To: Design
Subject: Kick-off, six-axis collaborative arm with air-driven gripper

A rental firm wants an arm that it can send to small workshops for packing and machine loading. Each unit will pass through many hands, get knocked in vans and return to a depot between jobs. We plan 2,000 a year.

What it must do:
- Carry 5 kg at the tool flange, hand included, at any reach.
- Come with a hand that grips 78 mm cartons of up to 2.5 kg. Compressed air is 6 bar.
- Reach at least 800 mm from the shoulder axis to the last axis.
- Turn every axis at least 150° each way from straight up, except where the arm would meet the table or itself. Speeds: 150°/s for the first three axes, 180°/s for the last three.
- Return to a taught point within 0.1 mm.
- Weigh no more than 30 kg with the hand, so that two people can set it up.

Safety:
- It works unfenced beside people. Contact must stop it, to ISO 10218-1.
- When power or the stop circuit is cut, every axis holds the full load. A technician must be able to free an axis without power.

Use and service:
- Indoors, with dust and splashes: IP54.
- A depot technician replaces a damaged joint with hand tools within an hour.
- Renters change the hand without spanners.

What it must fit:
- Table plates with four M8 threads on a 148 mm circle and two 6 mm dowels opposite each other on the same circle, midway between threads. The foot stays within a 200 mm circle; the cable connector may stand out.
- The firm's control cabinets: 48 V DC, 12 A lasting and 40 A for three seconds, CAN bus and two 24 V stop lines, all in one cable.
- Tools to ISO 9409-1-50-4-M6, with an eight-pin M8 socket beside the flange that gives 24 V at 0.5 A and at least four signals.

**Design reasoning**

**What 5 kg at full stretch asks**

The shoulder sets the size of the arm. I place the elbow 408 mm from it, wrist 1 another 376 mm out and the last axis 102.5 mm beyond that, 886.5 mm in all. With estimated masses of 4.8 kg for a large joint and 1.4 kg for a small one, the level arm asks (4.8 × 0.408 + 1.7 × 0.204 + 1.5 × 0.58 + 2.8 × 0.784 + 6.7 × 0.8865) × 9.81 = 111 N m. I design for 123 N m, to cover hoses and a load that overhangs the flange.

At wrist 1 the flange lies up to √(102.5² + 94²) = 139 mm from the axis, so 5 kg asks 6.8 N m. The hand is harder on it. A carton's centre sits 209 mm beyond the flange, and with 2.5 kg there I estimate 12.6 N m, of which the check valve and the changer's spring ask 0.2 N m.

**Two sizes of joint, used three times each**

Six equal large joints would be simplest to stock, but they add 3 × 3.4 = 10 kg and bring the arm with its hand to about 36 kg, over the limit. A third, middle size would suit the elbow, which needs only about 44 N m, but it means another family of housings, shafts, brakes and boards on the depot's shelf. I use two: 120 mm across and 166 mm long for axes 1 to 3, and 78 by 122 mm for the wrists.

The joints sit side by side, not in forks. A fork would have to reach round a 166 mm joint and would block the fold. The forearm runs 121.5 mm beside the upper arm, so its tube passes the upper arm's collars with 26 mm to spare. The wrist comes back towards the upper arm's plane, however, so in a deep fold it meets the arm. The controller must guard those poses; there are no hard stops.

**Gears without play, and a hole through the middle**

A return within 0.1 mm at 886.5 mm is 0.11 mrad. A planetary gear with 3 arcminutes of play would give 0.77 mm. I choose strain wave reducers with crossed roller output bearings, which also leave the centre open.

| | Large | Wrist |
|---|---|---|
| Ratio | 121 | 101 |
| Reducer, lasting / peak | 133 / 207 N m | 13.5 / 34 N m |
| Worst lasting need | 123 N m | 12.6 N m |
| Motor, lasting | 1.7 N m | 0.42 N m |
| Motor speed needed / available | 3,025 / 3,100 rpm | 3,030 / 3,800 rpm |

The large motor gives 1.7 × 121 = 206 N m before losses, so the gear may be only 65% efficient and still pass 133 N m. One encoder reads the rotor and a second the output, so wind-up in the gear is seen.

**A coupling that opens from outside**

Bolts reached from inside would mean stripping a joint to replace it. One side of each coupling is therefore a flange with ten keyholes. The screws stay in the other side's threads: the heads pass through, the flange twists 12° and an open spanner tightens them from the side. A locating screw fixes the angle. At 4.5 kN each and a friction of 0.15, ten M4 screws on 102 mm hold 10 × 4,500 × 0.15 × 0.051 = 344 N m; on the upper arm's 97 mm circle it is 327 N m. Both exceed the reducer's peak and the brake's highest slip of 284 N m. The washers press the slot rims with about 180 MPa, so these flanges are aluminium 7075-T6.

An acetal ring and a rubber band cover most spanner gaps; sliding collars cover the upper arm's.

**Holding the arm when power goes**

A spring lifts a steel pin into a star-shaped disc on the rotor. A disc fixed to the shaft would throw the arm's whole momentum on the gear teeth, so it is clamped between dry linings and slips. In a large joint that is 2 × 0.4 × 170 N × 15.25 mm = 2.07 N m, or about 250 N m at the output, twice the need; at the lowest friction, 0.35, it is 220 N m, still 1.8 times. The wrists slip at about 32 N m.

The price is run-on. I estimate about 25° when the shoulder is lowering at full speed, which is 0.39 m at the last axis. That is enough to strike or pin someone under the arm. With anybody in reach the drives hold the axes to a lower speed, still to be set from measured run-on and contact force, and packing beside people goes slower. Every arm leaves the works locked to that speed. The depot unlocks full speed only for a job whose cabinet has a scanner in its stop circuit, set to halt the arm before anyone comes within reach. When the arm comes back, the depot locks it again. Freeing a joint by hand means taking off three cap screws and pressing the solenoid's rod, with the arm supported first.

Both stop lines run to every joint, because a sinking arm can keep the 48 V rail alive. Either line blocks the motor and applies the brake without the controller.

**Tubes, elbow and foot**

Stiffness decides the tubes. The upper arm is 86 mm across with a 5 mm wall; a 60 mm tube of the same wall would bend 3.2 times as much. The forearm is 76 by 3 mm. Both are extruded 6063-T6, bored at the ends and bonded on 25 mm spigots with two dowels at each end. In the upper arm, 207 N m puts 0.9 MPa on the bond as twist and 1.8 MPa as bending. The adhesive is still to be chosen, and its strength when warm and after long cycling set against that.

The elbow is a curved hollow, from which a solid die core cannot be drawn, so it is gravity cast in A356 with a wall of 5 mm that grows to 7.5 mm at the neck. Steel inserts carry its coupling screws. The foot is a forging in 6061-T6, with a 20 mm flange that takes the table's bolts outside the joint.

**Wires inside, air outside**

Power and bus cross every axis in a tube through the hollow shaft, and the stop lines cross the first five with them. Slip rings would put 12 A through wearing contacts; outside cables would snag. In a large joint the wires take 175° of twist each way over the 138 mm between their bushes.

The tube bores are only 10 and 8 mm, and four 6 mm air hoses make a 15 mm bundle. They run outside in a sleeve, tied to the links with a loop at each joint. On a rental arm they are the part most likely to be caught, and with a plain changer and gripper a torn one could drop the carton or the whole hand on someone. The changer is therefore of a kind that a spring keeps locked without air, and a pilot-operated check valve on the gripper's ports keeps the air in its closing side. Spring and valve add about 80 g to the hand. The valve is a block 14 mm thick, held by two M3 screws; it goes on after the gripper plate's screws, because it stands in their way. It also keeps the jaws shut on a caught finger when the air fails. Slackening its two screws then lets the air out past its O-rings, with the carton supported first, and the jaws can be pushed apart by hand.

**The hand**

A bought parallel gripper gives 70 N a jaw. Rubber pads with a friction of 0.6 hold 2 × 70 × 0.6 = 84 N, against 37 N for 2.5 kg lifted at 0.5 g. Each jaw opens 8 mm and has 2 mm left to squeeze. Air unlocks the changer against its spring and releases the hand, though the gripper must first be opened, to let out the air behind its check valve, and its two hoses pulled from their push-in elbows.

**Making 2,000 arms**

That volume needs 12,000 joint housings a year. Milling them from solid would cut away most of each block, so they are die cast in A380, with drafted rooms, cored ports and 0.5 mm of stock on machined faces. Reducer pilot, stator seat and motor support pilot are bored in one clamping. The base housing's port is short: two of its threads end 0.57 mm from the reducer's pilot, so their drilling depth must be held.

Rotor shafts are C45, turned, hardened and ground. Flanges, hubs and seal plates are turned. Caps are moulded in PC-ABS, rings in acetal, bands in nitrile rubber. Brake discs are cut from stainless 420, hardened and ground. Motors, reducers, bearings, seals, solenoids, connectors, changer, check valve and gripper are bought.

**Building and repairing it**

Each joint is built on the bench: stator from the front; shaft and motor support from behind; seal plate, reducer and output flange from the front; then brake, encoders and drive board. The brake shim is chosen until the disc slips at its torque. Joints are coupled from the foot upwards, wires are plugged in under the caps, and the caps and then the hand go on last. For a repair, the technician unplugs the links and opens the couplings on either side of the bad joint. For joint 1 the foot must also come off the table, because its plugs are reached from below.

**Against the brief**

- Payload 5 kg: not shown yet. The shoulder has 8% of its lasting torque in hand, but on estimated masses; the joints and links must be weighed and the sum redone.
- 2.5 kg carton: to be checked with the hand weighed; on estimated masses, with the check valve and the changer's spring counted, wrist 1 has 7% left.
- Reach: met, 886.5 mm.
- Travel: met, ±175° by the controller, subject to the poses named above; the air hoses' loops are to be tested over that range.
- Speed: to be tested, and for use only while nobody is in reach. With a full 48 V at the motors the large ones have only 2% in hand, and the rail sags when several axes move under load. The sag must be worked out; if it takes more than that 2%, the large motors need a faster winding. The rental firm must also be asked whether it accepts slower packing beside people and a scanner for full speed.
- Return within 0.1 mm: to be tested.
- Mass: met, 25.8 kg estimated with the hand.
- Contact stop to ISO 10218-1: to be tested. Contact is sensed from motor current; there are no torque sensors.
- Holding without power, and freeing an axis: met by calculation; run-on to be tested.
- IP54: to be tested.
- Knocks in vans: not shown; shock and vibration tests must cover the bonds, bearings and boards.
- Joint replaced within an hour: to be tested.
- Hand changed without spanners: met.
- Table pattern and 200 mm circle: met; the foot needs 181 mm without its connector.
- Cabinet bus and stop lines: met, in one cable with the 48 V.
- Cabinet supply: open. Lifting 123 N m at 150°/s takes 322 W at the shoulder alone, before losses, and 12 A gives 576 W. The current over a whole work cycle must be worked out against 12 A lasting and 40 A for three seconds.
- Tool flange and socket: met, with 0.8 A at 24 V, four digital lines and two analogue inputs.

The lower speed for work beside people is a setting in the drives and has no figure yet. Run-on and contact force must be measured first, and that holds up the arm's release.

design.py (build123d, millimetres) builds the pieces and their assembly, and ends with product, the parts list, where each made piece names the folder of its shop programs. Its other words: bodies: what moves as one, the first standing still; joins: how the copies of a body hold; joints: a tree, each at 0 in the pose drawn; couples: gears, screws, belts and cables; followers: pushed along until they touch; springs: their two ends; order: each copy with the way it comes from, and how far; show: about six seconds of the product at work; stands: false if it is held, hung or bolted down; mounted: what a wall, door or bench holds; yearly: how many are made in a year; spec: the ratings, loads, sizes and flows of such a product; drives: what moves each axis; tools: tool points with their payload; unit: two parts of one bought reducer or screw; harnesses: wires and cables with their ends, holds and runs, cut to length. Part 1 of 4:

FILE: design.py
"""Six-axis collaborative arm, 5 kg payload, with a pneumatic gripper that holds a box.

Three large and three small joint modules are joined by keyhole couplings. A module is drawn about its own axis z,
with the output at -z, the cap at +z and the side port along +x. Sections are lists of (diameter, z, chamfer).
"""
import functools
import math
from dataclasses import dataclass, replace

from build123d import *


# ---- Axes
SHOULDER_HEIGHT = 122
UPPER_ARM = 408
FOREARM = 376
ELBOW_OFFSET = 121.5  # from the upper arm's plane back to the forearm's
TOOL_OFFSET = 94  # from axis 5 to the tool flange
TRAVEL = 175  # each way from the stretched-up zero
FOOT_TURN = -20  # direction of the foot's socket
POSE = (35, -18, -66, 6, -90, 27)

# ---- Threads and fits
PITCH = {2: 0.4, 2.5: 0.45, 3: 0.5, 4: 0.7, 5: 0.8, 6: 1, 8: 1.25}
CLEARANCE = {2: 2.2, 2.5: 2.9, 3: 3.4, 4: 4.5, 5: 5.5, 6: 6.6, 8: 9}
COUNTERBORE = {3: 6.5, 4: 8, 5: 10, 6: 11}
HEAD = {2: 3.8, 2.5: 4.5, 3: 5.5, 4: 7, 5: 8.5, 6: 10, 8: 13}
KEY = {2: 1.5, 2.5: 2, 3: 2.5, 4: 3, 5: 4, 6: 5, 8: 6}
SUNK_HEAD, SUNK_RIM = 2.2, 1.88  # diameters across the countersink and the head of an ISO 7046 screw
RUN_OUT = 2  # pitches drilled past a blind thread
SLIP = 0.04  # off a pilot's diameter
CENTRING = 0.005  # play of each of the three gauged fits between cam and circular spline, whose run-out may be 0.02 in all
CLOSE = 0.02  # mean play of the pilots that line up the rear bearing, finish-turned to H6/h5, and of its bonded seat
COUPLING_PLAY = 0.15  # off a keyhole flange, which enters a milled socket
BOND = 0.06  # play of a bonded seat
DOWEL, DOWEL_GRIP = 4, 0.03  # a dowel's tight hole is cut with an undersize reamer
TIGHT = 0.01  # on a ground bearing journal
SNUG = 0.01  # off the seat of an encoder hub
SEAL_GRIP, BUSH_GRIP, BAND_GRIP = 0.25, 0.25, 1  # rubber that is drawn into its seat, on the diameter
LEAD_IN = 0.5
STOCK = 0.5  # on the machined faces of a die casting
CAST_STOCK = 1.5  # on those of a gravity casting or a forging


@dataclass(frozen=True)
class Size:
    """What differs between the large and the small joint module."""
    name: str
    barrel: float  # housing diameter
    port_d: float
    port: float  # from the axis to the port's mating face
    blend: float  # between port and barrel
    scallop: float  # height of the arch on each flank
    rim: float  # z at which the slanted rear rim crosses the axis
    room: float  # inside diameter at the floor of the wire gap
    draft: float
    top: float  # z of the cap's face
    cap_wall: float
    cap_round: float
    face: float  # z of the output face
    spigot: float  # diameter of output flange and housing nose
    lip: float  # depth of a port's socket
    plate: float  # thickness of a keyhole flange
    gap: float  # spanner gap behind it
    nose: float  # length of the seat for ring and band
    screw: float  # thread of coupling, reducer, output and support screws
    coupling_pcd: float
    keyhole: float
    washer: float  # thickness of the captive washer under a coupling screw
    face_ring: float  # O-ring in a keyhole flange's face
    ratio: int
    gear: float  # z of the circular spline's face
    gear_d: float  # outside of the crossed roller bearing
    gear_length: float
    gear_pcd: float
    gear_screws: int
    race_d: float  # between the rings of the crossed roller bearing
    race_at: float  # from the circular spline's face to the outer ring
    spline_d: float
    spline_width: float
    output_pcd: float
    output_angles: tuple  # of the output screws in each quarter
    cup_d: float  # flexspline
    cam_pcd: float
    cam_screw: float
    shelf: float  # thickness of the wall that carries the reducer
    seal: tuple  # bore, outside, width
    o_ring: float
    bearing: tuple  # bore, outside, width, outside of the inner ring
    stator: tuple  # outside, bore, stack, end windings
    stator_at: float
    rotor_bore: float
    sleeve: tuple  # outside, bore behind the stator
    support: float  # z of the motor support's seat
    rib_core: float  # depth to which the ribs are cored
    post_pcd: float  # standoffs and support screws
    drum: float  # outside of the brake drum
    pin_r: float  # radius at which the brake pin stands
    star: tuple  # brake disc: spokes, diameter of its ring, a spoke's width and fillet at the root
    lining: tuple  # bore, outside
    slinger: float  # outside of a friction washer
    shim: float  # outside of the DIN 988 ring behind the brake spring
    lead_r: float  # radius at which the motor leads rise
    lead_hole: float
    tube: float  # wire tube
    tube_bearing: tuple  # at its rear end; sizes as for bearing
    hub_pcd: float
    bundle: float  # bore of a wire bush
    pole_pairs: int  # on a code ring's master track; the nonius track has one less
    board_d: float
    cap_post: float
    lengths: tuple  # of the coupling, reducer, output, support and cam screws

    front = property(lambda s: s.tip + s.nose)  # where the paint begins
    tip = property(lambda s: s.face + s.plate + s.gap)
    brim = property(lambda s: s.gear + s.gear_length)
    seat = property(lambda s: s.brim + SEAL_PLATE)
    floor = property(lambda s: s.seat + s.shelf)
    deck = property(lambda s: s.support + s.bearing[2] + SHOULDER)
    rear_bearing = property(lambda s: s.support - GREASE_WELL)
    cover = property(lambda s: s.deck + DRUM_HEIGHT + COVER)
    board = property(lambda s: s.deck + BOARD_POST)
    front_bearing = property(lambda s: s.face + HUB_PLATE + HUB_WEB + PRELOAD_HEIGHT)
    neck = property(lambda s: s.spline_d + 4)
    hub_d = property(lambda s: s.hub_pcd + 8)
    tube_bore = property(lambda s: s.tube_bearing[0] - 2 * TUBE_WALL)
    shaft_end = property(lambda s: s.deck + SHAFT_STUB)
    chamber = property(lambda s: 2 * s.pin_r - 2)  # diameter of the room in which the brake disc turns
    solenoid_r = property(lambda s: (s.code_ring + SOLENOID_D + 1) / 2)  # clear of the code rings
    track = property(lambda s: s.pole_pairs * POLE / math.pi)  # radius of the master track
    code_ring = property(lambda s: round(2 * s.track + 3))
    code_bore = property(lambda s: s.code_ring - 2 * CODE_WIDTH)
    reader = property(lambda s: s.track - TRACK_PITCH / 2 - SENSOR_AT)  # radius of the encoder board's inner edge


# The sizes from "ratio" on are those of the drive inside the housing
LARGE = Size("Large", barrel=120, port_d=118, port=59.5, blend=2.5, scallop=31.5, rim=48, room=110.5, draft=1.2,
             top=85, cap_wall=2.5, cap_round=7, face=-81, spigot=114, lip=5, plate=6, gap=4.5, nose=6.5,
             screw=4, coupling_pcd=102, keyhole=9, washer=0.8, face_ring=88,
             ratio=121, gear=-62, gear_d=110, gear_length=34, gear_pcd=102, gear_screws=12, race_d=88, race_at=12,
             spline_d=85, spline_width=10, output_pcd=77, output_angles=(15, 45, 75), cup_d=64, cam_pcd=33, cam_screw=3, shelf=6,
             seal=(40, 50, 4), o_ring=90, bearing=(25, 37, 7, 28.8), stator=(85, 63, 23, 5.5), stator_at=-11, rotor_bore=51,
             sleeve=(92, 81), support=25, rib_core=27, post_pcd=100, drum=90, pin_r=32,
             star=(3, 35, 7.5, 6), lining=(27, 34), slinger=40, shim=35, lead_r=37, lead_hole=8,
             tube=14, tube_bearing=(12, 18, 4, 14), hub_pcd=26, bundle=5.5, pole_pairs=64, board_d=108, cap_post=15, lengths=(14, 35, 30, 16, 16))
SMALL = Size("Small", barrel=78, port_d=77, port=42.5, blend=2, scallop=19.5, rim=32, room=69, draft=2,
             top=62, cap_wall=2, cap_round=4, face=-60, spigot=74, lip=4.5, plate=4.5, gap=4, nose=5.5,
             screw=3, coupling_pcd=63, keyhole=7, washer=0.6, face_ring=52,
             ratio=101, gear=-44, gear_d=70, gear_length=23.5, gear_pcd=64, gear_screws=8, race_d=53, race_at=6,
             spline_d=50, spline_width=6, output_pcd=44, output_angles=(30, 60), cup_d=36, cam_pcd=21, cam_screw=2.5, shelf=6,
             seal=(26, 34, 4), o_ring=55, bearing=(15, 24, 5, 17.9), stator=(50, 35, 14, 4), stator_at=-9.5, rotor_bore=26,
             sleeve=(55, 47), support=12, rib_core=16, post_pcd=62, drum=54, pin_r=18.8,
             star=(4, 21, 4, 3), lining=(16, 21), slinger=25, shim=21, lead_r=21.5, lead_hole=5,
             tube=11, tube_bearing=(10, 15, 4, 11.2), hub_pcd=19, bundle=4.1, pole_pairs=32, board_d=70, cap_post=8, lengths=(10, 30, 25, 12, 12))
ARM = replace(LARGE, port=69, port_d=113, blend=4)  # shoulder and elbow housings have a longer, slimmer port for the upper arm
ARM_COUPLING = replace(ARM, spigot=109, coupling_pcd=97, face_ring=83)

# ---- Housing and cap
SLANT = 15
SCALLOP_DEPTH, SCALLOP_STEP = 1.4, 0.7  # under the arch, and behind the rim that is left at the front
RIB_ANGLE = 45  # four ribs tie the stator sleeve to the barrel and take the support's screws
GASKET, GASKET_GAP = 3, 2  # closed-cell foam, free and fitted
SKIRT, ROOF = 3.2, 1.5  # the bead, below and above the gasket's seat
CAP_WELL, CAP_WASHER = 7.4, 0.5  # a sealing washer lies under each screw
BEAD = 1.4
CROWN = 0.8
GROOVE_PITCH, GROOVE_WIDTH, GROOVE_DEPTH, GROOVE_ANGLE = 5, 2.5, 0.6, 45
BAND_LIP = 0.6  # on the band's edge, and pressed half way down by the sliding ring

# ---- Couplings; their class 10.9 screws are drawn to 4.5 kN (M4) and 2.5 kN (M3), and carry the torque by friction
# Their washers press the rims of the keyhole slots with 180 MPa; an open torque spanner up to 3.3 thick reaches them from the side.
COUPLING_ANGLES = [a for a in range(0, 360, 30) if a % 180]
TWIST = 12
# The locating screw stands in a closed hole of the socket's lip, which thread sealant shuts; the lip's edge stays whole for the sliding ring
LOCATOR, LOCATOR_LENGTH, LOCATOR_DEPTH, LOCATOR_HOLE = 2.5, 6, 5.5, 2.6
LOCATOR_UNDER = 2.3  # from the lip's edge
# The threads of the base housing's short port have less run-out, which spares the reducer's pilot; two bosses keep them out of the room under the cap
BASE_RUN_OUT = 1.5
PORT_BOSS, PORT_BOSS_R, PORT_BOSS_ANGLE, PORT_BOSS_TOP = 12, 54.6, 26, 48  # diameter and distance from the axis at its top, angle from the port, z of its top

# ---- Inside every module
SEAL_PLATE = 5.5
BRIM = 2.5
CORD, CORD_GROOVE = 1.5, (2, 1.15)
THIN_CORD, THIN_GROOVE = 1, (1.5, 0.8)
SHOULDER = 1
PILOT = 2
HUB_PLATE, HUB_WEB, HUB_SCREW, HUB_SCREWS = 2.5, 4, 2.5, 6
CAM_SCREWS = 4
TUBE_WALL = 1
BUSH_HEAD, BUSH_LENGTH, BUSH_BARB = 1, 3, 0.3
DRUM_HEIGHT, DRUM_WALL = 8, 5.5
COVER, COVER_SCREW, COVER_DEPTH, COVER_ANGLE = 3, 2.5, 6, 10
# A spoke that meets the pin at full speed takes the disc's own 0.17 J (wrists 0.03) with 1060 MPa (650), against 1480 at yield.
STAR, STAR_PLAY, STAR_TIP = 2, 0.3, 2.8
CRADLE, CRADLE_ANGLE, CRADLE_AT = 8, 30, 1  # the hollow with which it meets the pin: radius, slope, and the contact's distance from the spoke's middle
FRICTION_WASHER, WASHER_PLAY, LINING, SHIM, BRAKE_SPACER = 1, 0.2, 0.5, 1, 1.5
GREASE_WELL = 1.5  # under the deck; the lower friction washer turns in it, and flings off what the rear bearing may weep
KEYWAY = {"Large": (4, 1.6), "Small": (3, 0.9)}  # width, depth
# Wave washers: bore, outside, sheet, working height, free height, newtons.
# On their dry linings (friction 0.4; 0.35 to 0.45) the brakes slip at 252 (220 to 284) and 32 (28 to 36) N m at the joint: at least 1.8 and 2.2 times
# the 123 and 12.6 that the loaded arm asks. The rotor takes its share of a stop, which leaves 211 and 26 N m at most to the gears (376 and 66 momentary).
# The shim is chosen from 0.5 to 1.5 thick, until the degreased and run-in disc slips at 1.9 to 2.3 N m (wrists 0.28 to 0.34) on the bench.
WAVE_SPRING = {"Large": (26, 34, 0.45, 2, 5.6, 170), "Small": (15.5, 20.5, 0.22, 2, 5.5, 42)}
WAVE_TURNS = {"Large": 3, "Small": 4}
PRELOAD_HEIGHT, SPRING_BITE = 1.2, 0.15
PRELOAD = {"Large": (30.6, 36.6, 0.4, PRELOAD_HEIGHT, 3.4, 55), "Small": (19.4, 23.6, 0.25, PRELOAD_HEIGHT, 2.6, 25)}
CIRCLIP = {"Large": (23.9, 1.2, 3, 4.4), "Small": (14.3, 1, 2.2, 3.6)}  # DIN 471: groove, thickness, width, lugs
# The solenoid pulls in on 48 V for 0.1 s, with 3 N (1.9 N when hot, on 43 V) against the pin spring's 0.29 N, while the motor lifts the spoke off the pin.
# Chopped to a mean of 12 V, it then holds with 4 N against 0.78 N.
SOLENOID_D, SOLENOID_HEIGHT, SOLENOID_NOSE, SOLENOID_PITCH, SOLENOID_ANGLE = 13, 13, 6, 0.75, 172
SOLENOID_LEAD_ANGLE, SOLENOID_OHMS, SOLENOID_DUTY = 135, 96, 0.25
PLUNGER_D, PLUNGER_TAIL, ARMATURE = 2.5, 22, 6
PIN_D, PIN_NECK, PIN_STROKE, PIN_PLAY, PIN_GUIDE, PIN_WELL, PIN_VENT = 8, 2, 2.5, 0.05, 6, 0.6, 1.5
PIN_NECK_AT = (LINING - 0.5, LINING + STAR + 0.5)
PIN_BORE, PIN_BORE_DEPTH = 3.5, 4
PIN_SPRING = (0.25, 3.2, 8, 8.6)  # wire, outside, active coils, free length
PIN_SPRING_LENGTH = PIN_BORE_DEPTH + PIN_WELL
SHAFT_STUB = 12  # from the deck to the rotor shaft's end
CODE_SEAT, CODE_BACK, CODE_SCREW, CODE_SCREW_ANGLES = 3.6, 1.5, 2, (135, 225)
MOTOR_SET_SCREW, OUTPUT_SET_SCREW = 4, 2  # lengths
POLE, TRACK_PITCH, SENSOR_AT = 1.28, 3.6, 3.5  # of the iC-MU: pole width, from master to nonius track, from the board's edge to its middle
CODE_RING, CODE_WIDTH, READ_GAP = 1, 6.5, 1.3  # a sensor is 0.9 high, which leaves 0.4 of air
READER_DEPTH, READER_WIDTH, READER_POST, READER_SCREW, READER_ANGLE = 18, 25, 8, 2, 90
READER_HOLES = [(9, -9.5), (9, 9.5)]
LEAD_ANGLE = 210
PCB = 1.6
BOARD_POST, POST_THREAD, POST_ANGLE = 28, 3, 60
NOTCH, NOTCH_ROUND = 12, 3.5  # the way for the wires from the port

# ---- Boards; a socket is (x, y of its mouth, the way it faces, 1 on top or -1 underneath)
PHASES = ["U", "V", "W"]
ENCODER_NETS = ["+5V", "GND", "SCK", "MISO", "MOSI", "CS_MOTOR", "CS_OUTPUT"]
BUS_NETS = ["CANH", "CANL", "RUN_A", "RUN_B"]
TOOL_NETS = ["GND", "+24V", "IO1", "IO2", "IO3", "IO4", "AI1", "AI2"]
TOOL_SOCKETS = {"J1": (-1, 1, 0, 1), "J2": (-9, 15, -60, 1), "J3": (3, 14, 0, 1)}
BRAKE_SOCKET_ANGLE, MOTOR_SOCKET_ANGLE, MOTOR_SOCKET_FACING = 138, 260, 155
SOCKET_PEG, SOCKET_PEG_AT = 3, 4.65  # of the wrists' Micro-Fit motor socket, behind its mouth

# ---- Foot
FOOT_D, FOOT_FLANGE, FOOT_BORE, FOOT_DRAFT = 172, 20, 84, 3
FOOT_TOP = SHOULDER_HEIGHT + LARGE.face
FOOT_PCD, FOOT_BOLT, FOOT_SPOT, FOOT_DOWEL = 148, 8, 18, 6
FOOT_WASHER = 1.6
FOOT_BREAK = 0.4  # on the cut edges round the sole and the inlet's seat
FOOT_BOLT_SEAT = FOOT_FLANGE - 1 + FOOT_WASHER
SOLE_RECESS, SOLE_DEPTH, SOLE_COVER = 112, 5.5, 2  # a sealed cover shuts the foot from below
SOLE_RING, SOLE_PCD, SOLE_SCREW, SOLE_SCREWS, SOLE_THREAD = 94, 104, 3, 6, 7
BLOCK_WIDTH, BLOCK_HEIGHT, BLOCK_FACE, BLOCK_ROUND = 38, 38, 88, 1.2
BLOCK_ROOT = BLOCK_WIDTH + 4  # at the dies' parting
INLET_Z, INLET_HOLE, INLET_FLANGE, INLET_SCREWS, INLET_DEPTH = 20, 22, 32, 25, 7

# ---- Arms
UPPER_TUBE, UPPER_WALL = 86, 5
FORE_TUBE, FORE_WALL = 76, 3
TUBE_SHOULDER, TUBE_SPIGOT, SPIGOT_WALL, TUBE_BOND = 12, 25, 4, 0.12  # bonded spigots
UPPER_PIN, UPPER_PIN_AT, FORE_PIN, FORE_PIN_AT = 8, 7, 6, 12  # length and place of the two dowels that clock and lock each bond
COLLAR_HEIGHT, COLLAR_SKIRT, COLLAR_NECK, COLLAR_WALL, COLLAR_DOME = 23, 8, 5, 2, 12
COLLAR_RING, COLLAR_BORE = 84, 86.6  # a greased O-ring in the tube, squeezed by 13%, seals and holds each collar
COLLAR_RING_AT = LARGE.lip + COLLAR_HEIGHT - COLLAR_NECK / 2 - TUBE_SHOULDER  # from the tube's end
ELBOW_DROP = ELBOW_OFFSET + LARGE.face
ELBOW_NECK, ELBOW_WALL, ELBOW_FLANGE, ELBOW_MOUTH = 76, 5, 13, 84
INSERT, INSERT_LENGTH, INSERT_SINK = 6, 8, 0.2  # steel inserts bring the shear in the soft casting's threads down to 45 MPa
INSERT_DEPTH = INSERT_SINK + INSERT_LENGTH + 1.5 * PITCH[INSERT]

# ---- Tool end; its face is ISO 9409-1-50-4-M6
TOOL_LENGTH = TOOL_OFFSET + SMALL.face
TOOL_RING, TOOL_RING_BORE, TOOL_SCREW, TOOL_SCREWS, TOOL_SCREW_DEPTH = 6, 46, 2.5, 12, 5
TOOL_ROOM, TOOL_LEDGE, TOOL_WELL, TOOL_FLOOR = 56, -20, 42, -24
TOOL_BOARD_D, TOOL_BOARD_PCD, TOOL_BOARD_SCREW, TOOL_BOARD_DEPTH = 54, 48, 2, 4.5
ISO_PILOT, ISO_PILOT_LENGTH, ISO_RECESS, ISO_RECESS_DEPTH, ISO_PCD, ISO_THREAD, ISO_DOWEL, ISO_DEPTH = 63, 6, 31.5, 6, 50, 6, 6, 7.5
TOOL_SOCKET, TOOL_SOCKET_PITCH, TOOL_SOCKET_Z, TOOL_SOCKET_SEAT, TOOL_SOCKET_FLAT = 8, 1, -14, 37.5, 12
DUST_CAP_D, DUST_CAP_LENGTH, DUST_CAP_THREAD = 11, 10, 5

# ---- Hand
HAND_TURN = -60
ADAPTER_D, ADAPTER, ADAPTER_BOSS, ADAPTER_SINK = 70, 10, 4, 6
HAND_DOWEL, PLATE_DOWEL, DOWEL_PROUD, DOWEL_PCD, DOWEL_ANGLE = 10, 20, 4.5, 52, -15
# Changer and gripper are each set by a round dowel and clocked by a diamond pin; the pair takes up 0.08 either way in the holes' distance
DIAMOND_HEAD, DIAMOND_LAND, DIAMOND_WAIST, DIAMOND_SHANK = 3.98, 1, 3.2, 5
CHANGER, CHANGER_HEIGHT, CHANGER_PCD, HAND_SCREW = 64, 45, 56, 5
HAND_PLATE, HAND_PLATE_ROUND, PLATE_SINK = 11, 6, 6
PLATE_HOLES = [(x, y) for x in (-8, 8) for y in (-28, 28)]
GRIPPER_HOLES = [(x, y) for x in (-22, 22) for y in (-14, 14)]
GRIPPER, GUIDE = (74, 46, 54), (104, 46, 30)
JAW, JAW_STROKE = (38, 20, 20), 8
FINGER_LENGTH, FINGER_WIDTH, FINGER_THICK, FINGER_FOOT, FINGER_ROUND, FINGER_SCREW = 80, 18, 8, 24, 3.2, 4
FINGER_HOLES = [(-7, 0), (-18, 0)]
FINGER_DOWELS = [(-12.5, -5.5), (-12.5, 5.5)]
# Rubber pads lie in pockets of the fingers. With a friction of 0.6 they hold 84 N, 2.3 times what the heaviest work piece asks in a lift at 0.5 g
PAD_LENGTH, PAD_WIDTH, PAD_ROUND, PAD, PAD_PROUD, PAD_PLAY, PAD_AT = 48, 14, 3.5, 2, 1, 0.2, 52
BOX, BOX_GAP = 78, 20
HOSE, HOSE_BUNDLE, TIE_WIDTH, TIE_THICK = 6, 15.2, 3.6, 1.2

UP = (Align.CENTER, Align.CENTER, Align.MIN)
DOWN = (Align.CENTER, Align.CENTER, Align.MAX)
CUT = Mode.SUBTRACT


# ---- Sketches and patterns
def tan(angle):
    return math.tan(math.radians(angle))


def polar(radius, angle):
    return radius * math.cos(math.radians(angle)), radius * math.sin(math.radians(angle))


def circle_of(pcd, count, start=0):
    return [polar(pcd / 2, start + 360 * k / count) for k in range(count)]


def turned_by(angle, x, y):
    c, s = polar(1, angle)
    return x * c - y * s, x * s + y * c


def outline(corners):
    """A section's corners as (radius, z), with their chamfers cut."""
    points = []
    for before, corner, after in zip(corners[-1:] + corners[:-1], corners, corners[1:] + corners[:1]):
        here = Vector(corner[0] / 2, corner[1])
        ends = [here + (Vector(n[0] / 2, n[1]) - here).normalized() * corner[2] for n in (before, after)] if corner[2:] else [here]
        points += [(p.X, p.Y) for p in ends]
    return points


def section(corners):
    with BuildSketch(Plane.XZ) as sketch:
        Polygon(*outline(corners), align=None)
    return sketch.sketch


def ring(bore, outside, start, end):
    return [(bore, start), (outside, start), (outside, end), (bore, end)]


def discs(points, d, height, plane=Plane.XY):
    with BuildSketch(plane.offset(height)) as sketch:
        with Locations(*points):
            Circle(d / 2)
    return sketch.sketch


def tapped(points, thread, height, depth, plane=Plane.XY, run_out=RUN_OUT):
    """Blind threads with the tap drill's run-out; a negative depth goes against the plane's normal."""
    with BuildPart() as holes:
        extrude(discs(points, thread, height, plane), depth)
        extrude(discs(points, thread - PITCH[thread], height, plane), depth + math.copysign(run_out * PITCH[thread], depth))
    return holes.part


def countersinks(points, thread, height, way):
    head = SUNK_HEAD * thread
    with BuildPart() as cones:
        with Locations(*[Plane((x, y, height), z_dir=(0, 0, way)) for x, y in points]):
            Cone(head / 2, thread / 2, (head - thread) / 2, align=UP)
    return cones.part


def face_groove(o_ring, height, cord=CORD, groove=CORD_GROOVE):
    width, depth = groove
    return section(ring(o_ring + cord - width, o_ring + cord + width, height, height + depth))


def coupling_groove(s, face):
    """For the O-ring that shuts the keyholes off from the wire way."""
    return face_groove(s.face_ring, face, THIN_CORD, THIN_GROOVE)


def radial(angle):
    """A plane through the axis, whose normal points outward at that angle and whose y runs along the axis."""
    return Plane.YZ.rotated((0, 0, angle))


def cross_holes(d, heights, angle=90):
    with BuildPart() as holes:
        extrude(discs([(0, z) for z in heights], d, 0, radial(angle)), UPPER_TUBE / 2 + 1, both=True)
    return holes.part


def coupling_holes(s):
    return [polar(s.coupling_pcd / 2, a) for a in COUPLING_ANGLES]


def coupling_depth(s):
    return s.lengths[0] - s.plate - s.washer + 1.5 * PITCH[s.screw]


def gear_holes(s):
    return circle_of(s.gear_pcd, s.gear_screws, RIB_ANGLE + 180 / s.gear_screws)


def output_holes(s):
    return [hole for angle in s.output_angles for hole in circle_of(s.output_pcd, 4, angle)]


def output_sink(s):
    return 2 * s.screw - 2.5


def hub_holes(s):
    return circle_of(s.hub_pcd, HUB_SCREWS)


def cam_holes(s):
    return circle_of(s.cam_pcd, CAM_SCREWS)


def cam_depth(s):
    return s.lengths[4] - s.spline_width + 1


def support_holes(s):
    return circle_of(s.post_pcd, 4, RIB_ANGLE)


def support_depth(s):
    return 2 * s.screw + 1.5


def post_holes(s):
    return circle_of(s.post_pcd, 3, POST_ANGLE)


def cover_holes(s):
    return circle_of(s.drum - DRUM_WALL, 3, COVER_ANGLE)


def reader_holes(s):
    return [turned_by(READER_ANGLE, s.reader + x, y) for x, y in READER_HOLES]


def keyholes(s, height):
    with BuildSketch(Plane.XY.offset(height)) as sketch:
        for angle in COUPLING_ANGLES:
            SlotArc(Edge.make_circle(s.coupling_pcd / 2, start_angle=angle, end_angle=angle + TWIST), CLEARANCE[s.screw])
            with Locations(polar(s.coupling_pcd / 2, angle + TWIST)):
                Circle(s.keyhole / 2)
    return sketch.sketch


def locator_at(s):
    return s.lip - LOCATOR_UNDER


def locator_hole(s, face):
    return tapped([(0, face + locator_at(s))], LOCATOR, s.spigot / 2, -LOCATOR_DEPTH, Plane.YZ)


def socket_section(s):
    """The recess that takes a keyhole flange, with its floor on z = 0."""
    return [(0, 0), (s.spigot, 0), (s.spigot, s.lip - LEAD_IN), (s.spigot + 2 * LEAD_IN, s.lip), (0, s.lip)]


def socket(s, run_out=RUN_OUT):
    """All that is cut for the threaded half of a coupling: recess, threads and the locating screw's hole."""
    with BuildPart() as room:
        revolve(section(socket_section(s)))
        add(tapped(coupling_holes(s), s.screw, 0, -coupling_depth(s), run_out=run_out))
        extrude(discs([(0, locator_at(s))], LOCATOR_HOLE, 0, Plane.YZ), s.port_d / 2 + s.blend)
    return room.part


def port_coupling(s):
    return ARM_COUPLING if s == ARM else s


def port_run_out(s):
    return BASE_RUN_OUT if s == LARGE else RUN_OUT


def port_plane(s):
    return Plane((s.port, 0, 0), x_dir=(0, 0, 1), z_dir=(1, 0, 0))


def rim_plane(s, lift=0):
    return Plane((0, 0, s.rim), x_dir=(1, 0, tan(SLANT)), z_dir=(-tan(SLANT), 0, 1)).offset(lift)


def wire_notch(radius, height):
    with BuildSketch(Plane.XY.offset(height)) as sketch:
        with Locations((radius + NOTCH, 0)):
            RectangleRounded(2 * NOTCH, NOTCH, NOTCH_ROUND)
    return sketch.sketch


# ---- Joint module: made pieces
def port_pockets(s):
    """Two rings of cored pockets round a middle one, which leave the port's floor as ribs, screw bosses and a land for the O-ring."""
    r, land = port_coupling(s).spigot / 2, port_coupling(s).face_ring + THIN_CORD
    inner, outer = 0.55 * r, r - 1.8
    near, far = inner * tan(15) - 1, outer * tan(15) - s.screw - 0.2
    with BuildSketch(port_plane(s).offset(STOCK)) as sketch:
        for angle in range(15, 360, 30):
            Polygon(*[turned_by(angle, x, y) for x, y in ((inner, -near), (outer, -far), (outer, far), (inner, near))], align=None)
        with BuildSketch(mode=CUT):
            Circle((land + 3.2) / 2)
            Circle((land - 3.2) / 2, mode=CUT)
        fillet(sketch.vertices(), s.screw / 2 - 0.5)
        Circle(inner - 2.5)
    return sketch.sketch


def port_cores(s):
    with BuildPart() as cores:
        extrude(port_pockets(s), s.barrel / 6 - s.port, taper=1.2)
        Cylinder(s.barrel / 2 - 1.5, 2 * s.barrel, mode=CUT)
    return cores.part


def wire_window(s):
    with BuildPart() as window:
        with BuildSketch(port_plane(s).offset(STOCK)):
            with Locations((0.07 * s.spigot, 0)):
                RectangleRounded(0.32 * s.spigot, 0.2 * s.spigot, 4)
        extrude(amount=s.sleeve[0] / 2 + 2 - s.port, taper=3)
    return window.part


def scallops(s):
    """The shallow arched hollow on both flanks of the barrel."""
    r, start, apex = s.barrel / 2, s.front + s.nose - 3, s.front + s.scallop
    arch = (r**2 + (s.scallop - 1) ** 2) / (2 * (s.scallop - 1))
    with BuildPart() as hollow:
        revolve(section([(s.barrel + 0.1, start), (s.barrel + 2, start), (s.barrel + 2, apex + 1), (s.barrel - 2 * SCALLOP_DEPTH, apex + 1),
                         (s.barrel - 2 * SCALLOP_STEP, start + SCALLOP_STEP)]))
        extrude(discs([(0, apex - arch)], 2 * arch, 0, Plane.XZ), s.barrel, both=True, mode=Mode.INTERSECT)
    return hollow.part


def rear_room(s):
    """The room under the cap and the wire gap round the stator sleeve, less the four ribs and the base housing's two bosses."""
    slope, top = tan(s.draft), s.support + STOCK
    grow = (top - s.floor) * slope
    with BuildPart() as room:
        revolve(section([(0, top), (s.sleeve[0], top), (s.sleeve[0] + 2 * grow, s.floor), (s.room, s.floor),
                         (s.room + 2 * (s.top - s.floor) * slope, s.top), (0, s.top)]))
        fillet(room.edges().filter_by(GeomType.CIRCLE).group_by(Axis.Z)[0], 0.8)
        for angle in (RIB_ANGLE, RIB_ANGLE + 90):
            with BuildSketch(Plane.YZ.rotated((0, 0, angle))):
                Polygon((-s.screw - grow, s.floor - 1), (s.screw + grow, s.floor - 1), (s.screw, top), (-s.screw, top), align=None)
            extrude(amount=s.barrel, both=True, mode=CUT)
        if s == LARGE:
            bosses = [polar(PORT_BOSS_R + PORT_BOSS / 2, side * PORT_BOSS_ANGLE) for side in (-1, 1)]
            extrude(discs(bosses, PORT_BOSS, PORT_BOSS_TOP), s.floor - 1 - PORT_BOSS_TOP, taper=-s.draft, mode=CUT)
    return room.part


def rib_cores(s):
    with BuildPart() as pins:
        extrude(discs(support_holes(s), 2 * s.screw - 1.4, s.seat - STOCK), s.rib_core, taper=2)
    return pins.part


def front_core_section(s):
    slope = 2 * tan(1.1)
    mouth, bore, back = s.gear_d - 2 * STOCK, s.stator[0] - 2 * STOCK, s.sleeve[1] - 2 * STOCK
    tip, seat, step, end = s.tip, s.seat - STOCK, s.stator_at + s.stator[2] - STOCK, s.support + STOCK
    return [(0, tip), (mouth, tip), (mouth - (seat - tip) * slope, seat), (bore, seat), (bore - (step - seat) * slope, step),
            (back, step), (back - (end - step) * slope, end), (0, end)]


def housing_bore_section(s):
    """Reducer pilot, stator seat and the motor support's pilot, which are bored in one clamping."""
    step, bore = s.stator_at + s.stator[2], s.stator[0] + BOND
    return [(0, s.tip), (s.gear_d + CLOSE + 2 * LEAD_IN, s.tip), (s.gear_d + CLOSE, s.tip + LEAD_IN), (s.gear_d + CLOSE, s.seat),
            (bore, s.seat, LEAD_IN), (bore, step), (s.sleeve[1], step), (s.sleeve[1], s.support + 1), (0, s.support + 1)]


def support_seat_d(s):
    return s.post_pcd + 8


@functools.cache
def housing_casting(s):
    with BuildPart() as casting:
        revolve(section(ring(0, s.barrel, s.front, s.top)))
        extrude(discs([(0, 0)], s.port_d, 0, Plane.YZ), s.port + s.lip)
        fillet(casting.edges().filter_by(GeomType.BSPLINE), s.blend)
        nose = s.spigot + 2 * STOCK
        revolve(section([(0, s.tip), (nose, s.tip), (nose, s.front - 2 * STOCK), (s.barrel, s.front), (0, s.front)]))
        add(scallops(s), mode=CUT)
        add(rear_room(s), mode=CUT)
        split(bisect_by=rim_plane(s), keep=Keep.BOTTOM)
        revolve(section(front_core_section(s)), mode=CUT)
        extrude(discs([(0, 0)], port_coupling(s).spigot - 2 * STOCK, s.lip, port_plane(s)), STOCK - s.lip, taper=5, mode=CUT)
        add(rib_cores(s), mode=CUT)
        add(port_cores(s), mode=CUT)
        add(wire_window(s), mode=CUT)
    return casting.part


def make_housing(s):
    with BuildPart() as housing:
        add(housing_casting(s))
        revolve(section([(0, s.tip - 1), (s.barrel + 2, s.tip - 1), (s.barrel + 2, s.front + 0.1), (s.spigot, s.front + 0.1),
                         (s.spigot, s.tip, 0.3), (0, s.tip)]), mode=CUT)
        revolve(section(housing_bore_section(s)), mode=CUT)
        extrude(discs(gear_holes(s), s.screw, s.seat), s.shelf + 0.5, mode=CUT)
        extrude(discs([(0, 0)], support_seat_d(s), s.support), 2 * STOCK, mode=CUT)
        add(tapped(support_holes(s), s.screw, s.support, -support_depth(s)), mode=CUT)
        add(port_plane(s) * socket(port_coupling(s), port_run_out(s)), mode=CUT)
    return housing.part


def cap_body(s, wall):
    """The cap's drafted drum, or with a wall the room inside it."""
    low, top = s.rim - s.barrel / 2 * tan(SLANT) - 4, s.top - CROWN - wall
    d = s.barrel + 0.4 - 2 * wall
    with BuildPart() as body:
        revolve(section([(0, low), (d, low), (d - 2 * (top - low) * tan(1), top), (0, top)]))
        fillet(body.edges().filter_by(GeomType.CIRCLE).sort_by(Axis.Z)[-1], s.cap_round - wall)
    return body.part


def slanted_band(s, d, start, end):
    """A drafted drum, d across at the rim's middle, between two planes that lie along the slanted rim."""
    reach = s.barrel / 4
    with BuildPart() as band:
        revolve(section([(0, s.rim - reach), (d + 2 * reach * tan(0.6), s.rim - reach), (d - 2 * reach * tan(0.6), s.rim + reach), (0, s.rim + reach)]))
        split(bisect_by=rim_plane(s, start), keep=Keep.TOP)
        split(bisect_by=rim_plane(s, end), keep=Keep.BOTTOM)
    return band.part


def cap_seat(s):
    return s.board + PCB + s.cap_post


def make_cap(s):
    seat, crown = cap_seat(s), s.post_pcd - 9
    with BuildPart() as cap:
        add(cap_body(s, 0))
        split(bisect_by=rim_plane(s), keep=Keep.TOP)
        add(slanted_band(s, s.barrel + 2 * BEAD + 0.4, GASKET_GAP - SKIRT, GASKET_GAP + ROOF))
        with BuildPart(mode=CUT):
            add(cap_body(s, s.cap_wall))
            extrude(discs(post_holes(s), s.barrel - s.post_pcd - 3, seat), s.top - seat, taper=-2, mode=CUT)
        add(slanted_band(s, s.barrel + 0.8, -2 * SKIRT, GASKET_GAP), mode=CUT)
        extrude(discs([(0, 0)], crown, s.top - CROWN), CROWN, taper=45)
        extrude(discs(post_holes(s), CAP_WELL, seat + s.cap_wall), s.top - seat, taper=-2, mode=CUT)
        extrude(discs(post_holes(s), CLEARANCE[POST_THREAD], seat), s.cap_wall, mode=CUT)
        if s.name == "Large":
            with BuildSketch(Plane.XY.offset(s.top).rotated((0, 0, GROOVE_ANGLE))):
                field = crown / 2 - 3
                rows = int(field // GROOVE_PITCH)
                for row in range(-rows, rows + 1):
                    with Locations((0, row * GROOVE_PITCH)):
                        SlotOverall(2 * math.sqrt(field**2 - (row * GROOVE_PITCH) ** 2), GROOVE_WIDTH)
            extrude(amount=-GROOVE_DEPTH, taper=15, mode=CUT)
    return cap.part


def gasket_axes(s):
    """Half axes of the gasket's outer and inner ellipse."""
    return [(r / math.cos(math.radians(SLANT)), r) for r in (s.barrel / 2, s.barrel / 2 - 3.2)]


def make_gasket(s):
    outer, inner = gasket_axes(s)
    with BuildPart() as gasket:
        with BuildSketch():
            Ellipse(*outer)
            Ellipse(*inner, mode=CUT)
        extrude(amount=GASKET)
    return gasket.part


def make_sliding_ring(s):
    """Covers the spanner gap and seals it by running on the next link's lip; with the band off it slides back on the housing's nose."""
    start, end = s.face + s.lip, s.face + s.lip + s.nose
    with BuildPart() as cover:
        revolve(section([(s.spigot + 0.3, start), (s.port_d + 0.6, start), (s.port_d + 0.4, end), (s.spigot + 0.5, end)]))
    return cover.part


def make_band(s):
    """Grips the nose, and with the lip on its edge seals on the sliding ring and keeps it pressed on."""
    ring_end, bore, outside = s.face + s.lip + s.nose, s.spigot - BAND_GRIP, s.barrel - 0.4
    edge, tip = ring_end + BAND_LIP / 2, ring_end - BAND_LIP / 2
    with BuildPart() as band:
        revolve(section([(bore, edge), (s.spigot + 0.8, edge), (s.spigot + 1.5, tip), (s.spigot + 2.1, tip), (s.spigot + 2.8, edge),
                         (outside, edge, 0.3), (outside, s.front, 0.3), (bore, s.front)]))
    return band.part


def spline_ring(s):
    """The O-ring that shuts the grease in between output flange and circular spline."""
    return s.cup_d + 1


def bearing_ring_at(s):
    """Of the O-ring round the sealed front bearing, which slides on its preload washer."""
    return s.front_bearing + s.bearing[2] / 2 - 0.3


def output_flange_section(s):
    recess, back, bore = s.face + HUB_PLATE, s.face + s.plate, s.bearing[1] + CENTRING
    web, end = recess + HUB_WEB, s.front_bearing + s.bearing[2] - 0.5
    pilot, room, gland, floor = s.spline_d + CENTRING, spline_ring(s) - 0.6, spline_ring(s) + 2.2 * THIN_CORD, s.gear - THIN_GROOVE[1]
    return [(s.hub_d + 0.4, s.face), (s.spigot - COUPLING_PLAY, s.face, LEAD_IN), (s.spigot - COUPLING_PLAY, back), (s.neck, back), (s.neck, s.gear + PILOT),
            (pilot, s.gear + PILOT, LEAD_IN), (pilot, s.gear), (gland, s.gear), (gland, floor), (room, floor), (room, end),
            (bore, end, 0.3), (bore, web), (s.tube + 3, web), (s.tube + 3, recess, LEAD_IN), (s.hub_d + 0.4, recess)]


def make_output_flange(s):
    (width, depth), z = THIN_GROOVE, bearing_ring_at(s)
    with BuildPart() as flange:
        revolve(section(output_flange_section(s)))
        revolve(section(ring(s.bearing[0], s.bearing[1] + 2 * depth, z - width / 2, z + width / 2)), mode=CUT)
        revolve(coupling_groove(s, s.face), mode=CUT)
        extrude(keyholes(s, s.face), s.plate, mode=CUT)
        extrude(discs(output_holes(s), CLEARANCE[s.screw], s.face), s.gear - s.face, mode=CUT)
        extrude(discs(output_holes(s), COUNTERBORE[s.screw], s.face), output_sink(s), mode=CUT)
        extrude(discs(hub_holes(s), HUB_SCREW, s.face + HUB_PLATE), HUB_WEB, mode=CUT)
        add(locator_hole(s, s.face), mode=CUT)
    return flange.part


def tube_hub_section(s):
    back, end, boss = s.face + HUB_PLATE, s.face + HUB_PLATE + HUB_WEB, s.tube + 3 - SLIP
    return [(s.tube + BOND, s.face), (s.hub_d, s.face, 0.3), (s.hub_d, back), (boss, back), (boss, end, 0.3), (s.tube + BOND, end, 0.3)]


def make_tube_hub(s):
    with BuildPart() as hub:
        revolve(section(tube_hub_section(s)))
        extrude(discs(hub_holes(s), CLEARANCE[HUB_SCREW], s.face), HUB_PLATE, mode=CUT)
        add(countersinks(hub_holes(s), HUB_SCREW, s.face, 1), mode=CUT)
    return hub.part


def output_ring_at(s):
    return s.cover + READER_POST + PCB + READ_GAP


def motor_ring_at(s):
    return s.cover + READER_POST - READ_GAP - CODE_RING


def wire_tube_section(s):
    seat, step, end = s.tube_bearing[0] - SNUG, s.shaft_end - 0.3, output_ring_at(s) + CODE_RING + CODE_BACK
    return [(s.tube_bore, s.face, 0.3), (s.tube, s.face, 0.3), (s.tube, step), (seat, step), (seat, end, 0.3), (s.tube_bore, end, 0.3)]


def make_wire_tube(s):
    """Shields the wires from the spinning shaft and turns the output encoder's ring, next to which it runs in a bearing.
    With that ring's hub loosened it draws out to the front."""
    with BuildPart() as tube:
        revolve(section(wire_tube_section(s)))
    return tube.part


def motor_hub_section(s):
    (_, outside, width, race), d = s.tube_bearing, s.bearing[0]
    start, seat, end = s.shaft_end - CODE_SEAT, motor_ring_at(s), motor_ring_at(s) + CODE_RING
    step = [(outside, s.shaft_end + 0.2), (d, s.shaft_end + 0.2)] if outside < d else []
    return [(d, start, 0.3), (s.code_ring, start, 0.3), (s.code_ring, seat), (s.code_bore - CLOSE, seat), (s.code_bore - CLOSE, end, 0.3),
            (race + 2, end), (race + 2, s.shaft_end + width), (outside, s.shaft_end + width), *step]


def motor_hub_screws(s):
    """Their height, the radius of their tips and that at which their threads begin."""
    tip = (s.bearing[0] - SNUG) / 2
    return s.shaft_end - CODE_SEAT / 2, tip, tip + MOTOR_SET_SCREW + 0.5


def make_motor_code_hub(s):
    """Carries the motor's code ring, and shuts the wire tube's bearing in against the shaft's end. Two set screws hold it."""
    z, tip, mouth = motor_hub_screws(s)
    with BuildPart() as hub:
        revolve(section(motor_hub_section(s)))
        for angle in CODE_SCREW_ANGLES:
            extrude(discs([(0, z)], CODE_SCREW, mouth, radial(angle)), tip - mouth - 1, mode=CUT)
            extrude(discs([(0, z)], CLEARANCE[CODE_SCREW], mouth, radial(angle)), s.code_ring / 2, mode=CUT)
    return hub.part


def output_hub_screws(s):
    tip = (s.tube_bearing[0] - SNUG) / 2
    return output_ring_at(s) - 1.8, tip, s.tube_bearing[0] / 2 + OUTPUT_SET_SCREW + 0.2


def output_hub_section(s):
    (bore, _, width, race), boss = s.tube_bearing, 2 * output_hub_screws(s)[2]
    start, clear, seat = s.shaft_end + width, motor_ring_at(s) + CODE_RING + 0.5, output_ring_at(s) + CODE_RING
    return [(bore, start), (race + 1, start, 0.6), (race + 1, clear), (boss, clear), (boss, output_ring_at(s)), (s.code_bore - CLOSE, output_ring_at(s), 0.3),
            (s.code_bore - CLOSE, seat), (s.code_ring, seat), (s.code_ring, seat + CODE_BACK, 0.3), (bore, seat + CODE_BACK, 0.3)]


def make_output_code_hub(s):
    """Carries the output's code ring; it stops on the inner ring of the tube's bearing, which sets the sensor's gap. Two set screws hold it."""
    z, tip, mouth = output_hub_screws(s)
    with BuildPart() as hub:
        revolve(section(output_hub_section(s)))
        for angle in CODE_SCREW_ANGLES:
            extrude(discs([(0, z)], CODE_SCREW, mouth, radial(angle)), tip - mouth - 1, mode=CUT)
    return hub.part


def make_wire_bush(s):
    """Grips the wires at each end of the length that twists. Its barb seals in the wire tube's mouth, and catches under the drive board.
    A knife slit along one side lets it over the wires and closes in the seat; it is drawn whole"""
    hole = s.tube_bore
    body, barb, under = hole + BUSH_GRIP, hole + 2 * BUSH_BARB, -PCB - 0.2
    with BuildPart() as bush:
        revolve(section([(s.bundle, -BUSH_LENGTH), (hole - 0.6, -BUSH_LENGTH), (barb, under - 0.3), (body, under), (body, 0), (s.tube + 1, 0),
                         (s.tube + 1, BUSH_HEAD, 0.4), (s.bundle, BUSH_HEAD, LEAD_IN)]))
    return bush.part


def brake_spring_at(s):
    return s.deck + STAR + 2 * LINING + FRICTION_WASHER


def backing_at(s):
    return brake_spring_at(s) + WAVE_SPRING[s.name][3]


def circlip_at(s):
    return backing_at(s) + SHIM


def cam_seat(s):
    return s.bearing[0] + 1 - CENTRING


def seal_land(s):
    return min(s.seal[0], s.rotor_bore - SLIP)


def rotor_shaft_section(s, stock=0):
    """The stock is what grinding takes off the two journals, the rear stub, the cam's seat and the seal's hardened land."""
    d, _, width, race = s.bearing
    journal, land, bore, cam = d + TIGHT + stock, seal_land(s) + stock, s.tube + 1, cam_seat(s) + stock
    cam_end, rotor_end, stub = s.gear + s.spline_width, s.stator_at + s.stator[2], d - SNUG + stock
    seat = max(s.rotor_bore - SLIP, land)
    step = [(land, s.stator_at), (seat, s.stator_at, LEAD_IN)] if land < seat else []
    return [(bore, s.front_bearing), (journal, s.front_bearing, 0.3), (journal, s.front_bearing + width), (cam, s.front_bearing + width),
            (cam, cam_end), (land, cam_end, LEAD_IN), *step, (seat, rotor_end), (s.rotor_bore + 3, rotor_end),
            (s.rotor_bore + 3, rotor_end + 3), (round(race) - 0.5, rotor_end + 3), (round(race) - 0.5, s.rear_bearing), (journal, s.rear_bearing),
            (journal, s.rear_bearing + width), (stub, s.rear_bearing + width + 0.5), (stub, s.shaft_end, 0.3 + stock / 2), (bore, s.shaft_end)]


def make_rotor_shaft(s):
    (groove, thick, _, _), (width, depth) = CIRCLIP[s.name], KEYWAY[s.name]
    with BuildPart() as shaft:
        revolve(section(rotor_shaft_section(s)))
        revolve(section(ring(groove, s.bearing[0] + 1, circlip_at(s) - 0.1, circlip_at(s) + thick)), mode=CUT)
        add(tapped(cam_holes(s), s.cam_screw, s.gear + s.spline_width, cam_depth(s)), mode=CUT)
        with BuildSketch(Plane.YZ.offset(s.bearing[0] / 2)):
            SlotCenterPoint((0, s.top), (0, s.deck - FRICTION_WASHER), width)
        extrude(amount=-depth, mode=CUT)
    return shaft.part


def seal_plate_section(s):
    bore, outside, width = s.seal
    return [(outside, s.brim, LEAD_IN), (s.gear_d - SLIP, s.brim), (s.gear_d - SLIP, s.seat, LEAD_IN), (bore + 2, s.seat),
            (bore + 2, s.brim + width), (outside, s.brim + width)]


def make_seal_plate(s):
    with BuildPart() as plate:
        revolve(section(seal_plate_section(s)))
        revolve(face_groove(s.o_ring, s.brim), mode=CUT)
        extrude(discs(gear_holes(s), CLEARANCE[s.screw], s.brim), SEAL_PLATE, mode=CUT)
    return plate.part


def motor_support_section(s, chamber):
    bore, pilot, outside, top = s.bearing[1] + CLOSE, s.sleeve[1] - CLOSE, support_seat_d(s) - 1, s.deck + DRUM_HEIGHT
    well, floor = s.slinger + 2, s.deck - GREASE_WELL
    return [(bore, s.support - PILOT, LEAD_IN), (pilot, s.support - PILOT, LEAD_IN), (pilot, s.support), (outside, s.support),
            (outside, s.deck), (s.drum, s.deck), (s.drum, top), (chamber, top), (chamber, s.deck),
            (well, s.deck), (well, floor), (bore - 2, floor), (bore - 2, floor - SHOULDER), (bore, floor - SHOULDER)]


def pin_hole(s):
    return [polar(s.pin_r, SOLENOID_ANGLE)]


def solenoid_hole(s):
    return [polar(s.solenoid_r, SOLENOID_ANGLE)]


def make_motor_support(s):
    """The brake drum's thick wall backs the brake pin over its whole length, and keeps the motor leads from the disc."""
    top = s.deck + DRUM_HEIGHT
    with BuildPart() as support:
        revolve(section(motor_support_section(s, s.chamber)))
        for d, depth in ((PIN_D, PIN_GUIDE), (PIN_D - 0.2, PIN_GUIDE + PIN_WELL), (PIN_VENT, s.deck - s.support + PILOT)):
            extrude(discs(pin_hole(s), d, top), -DRUM_HEIGHT - depth, mode=CUT)
        extrude(discs(support_holes(s), CLEARANCE[s.screw], s.support), s.deck - s.support, mode=CUT)
        extrude(discs(post_holes(s), POST_THREAD, s.support), s.deck - s.support, mode=CUT)
        add(tapped(cover_holes(s), COVER_SCREW, top, -COVER_DEPTH), mode=CUT)
        extrude(discs([polar(s.lead_r, LEAD_ANGLE)], s.lead_hole, top), s.support - PILOT - top, mode=CUT)
        extrude(wire_notch(s.drum / 2 + 0.5, s.support), s.deck - s.support, mode=CUT)
    return support.part


def brake_spacer_sizes(s):
    return s.bearing[0] + WASHER_PLAY, s.bearing[3] - 0.2


def make_brake_spacer(s):
    """Stands on the rear bearing's inner ring, so that the brake spring's force stays within the shaft."""
    with BuildPart() as spacer:
        revolve(section(ring(*brake_spacer_sizes(s), 0, BRAKE_SPACER)))
    return spacer.part


def friction_washer_sizes(s):
    """Inner and outer radius, the radius at which the tab ends, and half its width."""
    d, (width, depth) = s.bearing[0], KEYWAY[s.name]
    return (d + WASHER_PLAY) / 2, s.slinger / 2, d / 2 - depth + WASHER_PLAY, (width - STAR_PLAY) / 2


def make_friction_washer(s):
    """One lies on each side of the brake disc, with its tab in the shaft's keyway. It carries a bonded lining, and its rim stands out past that as a grease slinger."""
    inner, outer, tab, half = friction_washer_sizes(s)
    with BuildPart() as washer:
        with BuildSketch():
            Circle(outer)
            Circle(inner, mode=CUT)
            with Locations((tab, 0)):
                Rectangle(inner - tab + 1, 2 * half, align=(Align.MIN, Align.CENTER))
        extrude(amount=FRICTION_WASHER)
    return washer.part


def cradle_centres(s):
    """Of the two hollows at the tip of a spoke that lies along x."""
    across, along = polar(1, CRADLE_ANGLE)
    pin_y, beyond = CRADLE_AT + PIN_D / 2 * across, CRADLE - PIN_D / 2
    return [(math.sqrt(s.pin_r**2 - pin_y**2) + beyond * along, side * (pin_y + beyond * across)) for side in (1, -1)]

def star_outline(s):
    """Few, tapered spokes, which spring evenly with the ring when one meets the pin at speed."""
    spokes, d, width, round_ = s.star
    root, tip, first = d / 2, s.pin_r - PIN_NECK / 2 - 0.5, SOLENOID_ANGLE + 180 / spokes
    half = (width + (width - STAR_TIP) * root / (tip - root)) / 2  # where the flanks would reach the axis
    with BuildSketch() as sketch:
        with PolarLocations(0, spokes, first):
            Polygon((0, -half), (tip, -STAR_TIP / 2), (tip, STAR_TIP / 2), (0, half), align=None)
        Circle(root)
        fillet([v for v in sketch.edges().filter_by(GeomType.LINE).vertices() if Vector(v).length < root + 0.1], round_)
        with PolarLocations(0, spokes, first), Locations(*cradle_centres(s)):
            Circle(CRADLE, mode=CUT)
    return sketch.sketch


def make_brake_disc(s):
    with BuildPart() as disc:
        extrude(star_outline(s), STAR)
        extrude(discs([(0, 0)], s.bearing[0] + STAR_PLAY, 0), STAR, mode=CUT)
    return disc.part


def brake_pin_section(stock=0):
    """From the deck, pushed down: the disc's spokes pass its neck. The stock is ground off."""
    d, (low, high), top = PIN_D - PIN_PLAY + stock, PIN_NECK_AT, DRUM_HEIGHT - PIN_STROKE
    return [(PIN_BORE, -PIN_GUIDE), (d, -PIN_GUIDE, 0.3 + stock / 2), (d, low), (PIN_NECK, low), (PIN_NECK, high), (d, high), (d, top, 0.3 + stock / 2),
            (0, top), (0, PIN_BORE_DEPTH - PIN_GUIDE), (PIN_BORE, PIN_BORE_DEPTH - PIN_GUIDE)]


def make_brake_pin():
    """When the solenoid lets go, its spring lifts the full diameter into the spokes' way."""
    with BuildPart() as pin:
        revolve(section(brake_pin_section()))
    return pin.part


def make_pin_spring():
    wire, outside, _, _ = PIN_SPRING
    with BuildPart() as spring:
        revolve(section(ring(outside - 2 * wire, outside, 0, PIN_SPRING_LENGTH)))
    return spring.part


def make_brake_cover(s):
    """Keeps brake dust from the encoders, and carries the solenoid and the encoder board. It lifts off over the motor's code ring."""
    with BuildPart() as cover:
        revolve(section(ring(s.code_ring + 1, s.drum, 0, COVER)))
        extrude(discs(cover_holes(s), CLEARANCE[COVER_SCREW], 0), COVER, mode=CUT)
        extrude(discs([polar(s.lead_r, LEAD_ANGLE)], s.lead_hole, 0), COVER, mode=CUT)
        extrude(discs(solenoid_hole(s), SOLENOID_NOSE, 0), COVER, mode=CUT)
        extrude(discs(reader_holes(s), READER_SCREW, 0), COVER, mode=CUT)
    return cover.part


def board_notch(s):
    return s.drum / 2 - 1


def drive_sockets(s):
    """On top, power and bus toward the wire tube (J1, J3) and the port (J2, J4); underneath, motor, brake and encoders."""
    d = s.board_d
    return {"J1": (*polar(0.28 * d, 210), 30, 1), "J3": (*polar(0.28 * d, 135), -45, 1), "J2": (0.31 * d, -0.19 * d, 60, 1), "J4": (0.19 * d, 0.2 * d, -40, 1),
            "J5": (*polar(s.lead_r + 1, MOTOR_SOCKET_ANGLE), MOTOR_SOCKET_FACING, -1),
            "J6": (*polar(s.pin_r + 6, BRAKE_SOCKET_ANGLE), BRAKE_SOCKET_ANGLE, -1),
            "J7": (*polar(s.reader + READER_DEPTH - 1, READER_ANGLE), READER_ANGLE, -1)}


def make_drive_board(s):
    with BuildPart() as board:
        revolve(section(ring(s.tube_bore, s.board_d, 0, PCB)))
        extrude(discs(solenoid_hole(s), PLUNGER_D + 1, 0), PCB, mode=CUT)
        extrude(discs(post_holes(s), POST_THREAD + 0.2, 0), PCB, mode=CUT)
        extrude(wire_notch(board_notch(s), 0), PCB, mode=CUT)
        if s.name == "Small":
            x, y, facing, _ = drive_sockets(s)["J5"]
            dx, dy = polar(SOCKET_PEG_AT, facing)
            extrude(discs([(x - dx, y - dy)], SOCKET_PEG, 0), PCB, mode=CUT)
    return board.part


def make_encoder_board():
    """Reaches between the two code rings, with a sensor on each side."""
    with BuildPart() as board:
        Box(READER_DEPTH, READER_WIDTH, PCB, align=(Align.MIN, Align.CENTER, Align.MIN))
        extrude(discs(READER_HOLES, CLEARANCE[READER_SCREW], 0), PCB, mode=CUT)
    return board.part


# ---- Foot and arms
FOOT_BOLTS = circle_of(FOOT_PCD, 4, 45)
FOOT_DOWELS = circle_of(FOOT_PCD, 2, 90)
SOLE_HOLES = circle_of(SOLE_PCD, SOLE_SCREWS, 30)
INLET_HOLES = [(y * INLET_SCREWS / 2, INLET_Z + z * INLET_SCREWS / 2) for y in (-1, 1) for z in (-1, 1)]


@functools.cache
def foot_forging():
    slope, low, top = 2 * tan(FOOT_DRAFT), -CAST_STOCK, FOOT_TOP + LARGE.lip + CAST_STOCK
    with BuildPart() as forging:
        revolve(section([(0, low), (FOOT_D, low), (FOOT_D - (FOOT_FLANGE - low) * slope, FOOT_FLANGE),
                         (LARGE.port_d + (top - FOOT_FLANGE) * slope, FOOT_FLANGE), (LARGE.port_d, top), (0, top)]))
        fillet(forging.edges().filter_by(GeomType.CIRCLE).group_by(Axis.Z)[1], 2)
        with BuildPart() as block:
            with BuildSketch(Plane.XY.offset(low)):
                RectangleRounded(BLOCK_FACE + 2 * CAST_STOCK + 0.5, BLOCK_ROOT, 3.5, align=(Align.MIN, Align.CENTER))
            extrude(amount=BLOCK_HEIGHT - low, taper=FOOT_DRAFT)
            fillet(block.edges().group_by(Axis.Z)[-1], BLOCK_ROUND)
        revolve(section([(0, low), (FOOT_BORE + (top - low) * slope, low), (FOOT_BORE, top), (0, top)]), mode=CUT)
    return forging.part


def make_foot():
    with BuildPart() as foot:
        add(foot_forging())
        split(bisect_by=Plane.XY, keep=Keep.TOP)
        split(bisect_by=Plane.XY.offset(FOOT_TOP + LARGE.lip), keep=Keep.BOTTOM)
        split(bisect_by=Plane.YZ.offset(BLOCK_FACE), keep=Keep.BOTTOM)
        sole, seat = foot.faces().sort_by(Axis.Z)[0], foot.faces().sort_by(Axis.X)[-1]
        chamfer(sole.outer_wire().edges() + seat.edges().sort_by(Axis.Z)[1:], FOOT_BREAK)
        add(Pos(0, 0, FOOT_TOP) * socket(LARGE), mode=CUT)
        extrude(discs(FOOT_BOLTS, CLEARANCE[FOOT_BOLT], 0), FOOT_FLANGE, mode=CUT)
        extrude(discs(FOOT_BOLTS, FOOT_SPOT, FOOT_FLANGE), -1, mode=CUT)
        extrude(discs(FOOT_DOWELS, FOOT_DOWEL, 0), FOOT_FLANGE, mode=CUT)
        extrude(discs([(0, INLET_Z)], INLET_HOLE, 0, Plane.YZ), BLOCK_FACE, mode=CUT)
        add(tapped(INLET_HOLES, 3, BLOCK_FACE, -INLET_DEPTH, Plane.YZ), mode=CUT)
        extrude(discs([(0, 0)], SOLE_RECESS, 0), SOLE_DEPTH, mode=CUT)
        revolve(face_groove(SOLE_RING, SOLE_DEPTH), mode=CUT)
        add(tapped(SOLE_HOLES, SOLE_SCREW, SOLE_DEPTH, SOLE_THREAD), mode=CUT)
    return foot.part


def make_sole_cover():
    with BuildPart() as cover:
        Cylinder(SOLE_RECESS / 2 - 0.4, SOLE_COVER, align=UP)
        extrude(discs(SOLE_HOLES, CLEARANCE[SOLE_SCREW], 0), SOLE_COVER, mode=CUT)
    return cover.part


UPPER_SPIGOT = UPPER_TUBE - 2 * UPPER_WALL + 1 - TUBE_BOND


def upper_flange_section():
    s, spigot, end = ARM_COUPLING, UPPER_SPIGOT, TUBE_SHOULDER + TUBE_SPIGOT
    bore = round(spigot) - 2 * SPIGOT_WALL
    return [(bore, 0, 1), (s.spigot - COUPLING_PLAY, 0, LEAD_IN), (s.spigot - COUPLING_PLAY, s.plate), (UPPER_TUBE, s.plate), (UPPER_TUBE, TUBE_SHOULDER),
            (spigot, TUBE_SHOULDER), (spigot, end, LEAD_IN), (bore, end, 1)]


def make_upper_arm_flange():
    with BuildPart() as flange:
        revolve(section(upper_flange_section()))
        revolve(coupling_groove(ARM_COUPLING, 0), mode=CUT)
        extrude(keyholes(ARM_COUPLING, 0), ARM_COUPLING.plate, mode=CUT)
        add(cross_holes(DOWEL - DOWEL_GRIP, [TUBE_SHOULDER + UPPER_PIN_AT]), mode=CUT)
        add(locator_hole(ARM_COUPLING, 0), mode=CUT)
    return flange.part


def arm_tube_section(d, wall, length):
    """Extruded tube, bored true at both ends for its spigots."""
    bore, seat, deep = d - 2 * wall, d - 2 * wall + 1, TUBE_SPIGOT + 1
    return [(seat, 0, LEAD_IN), (d, 0, 0.3), (d, length, 0.3), (seat, length, LEAD_IN), (seat, length - deep),
            (bore, length - deep - 1), (bore, deep + 1), (seat, deep)]


UPPER_TUBE_LENGTH = UPPER_ARM - 2 * (ARM.port + TUBE_SHOULDER)
FORE_SHOULDER = SMALL.front - SMALL.face
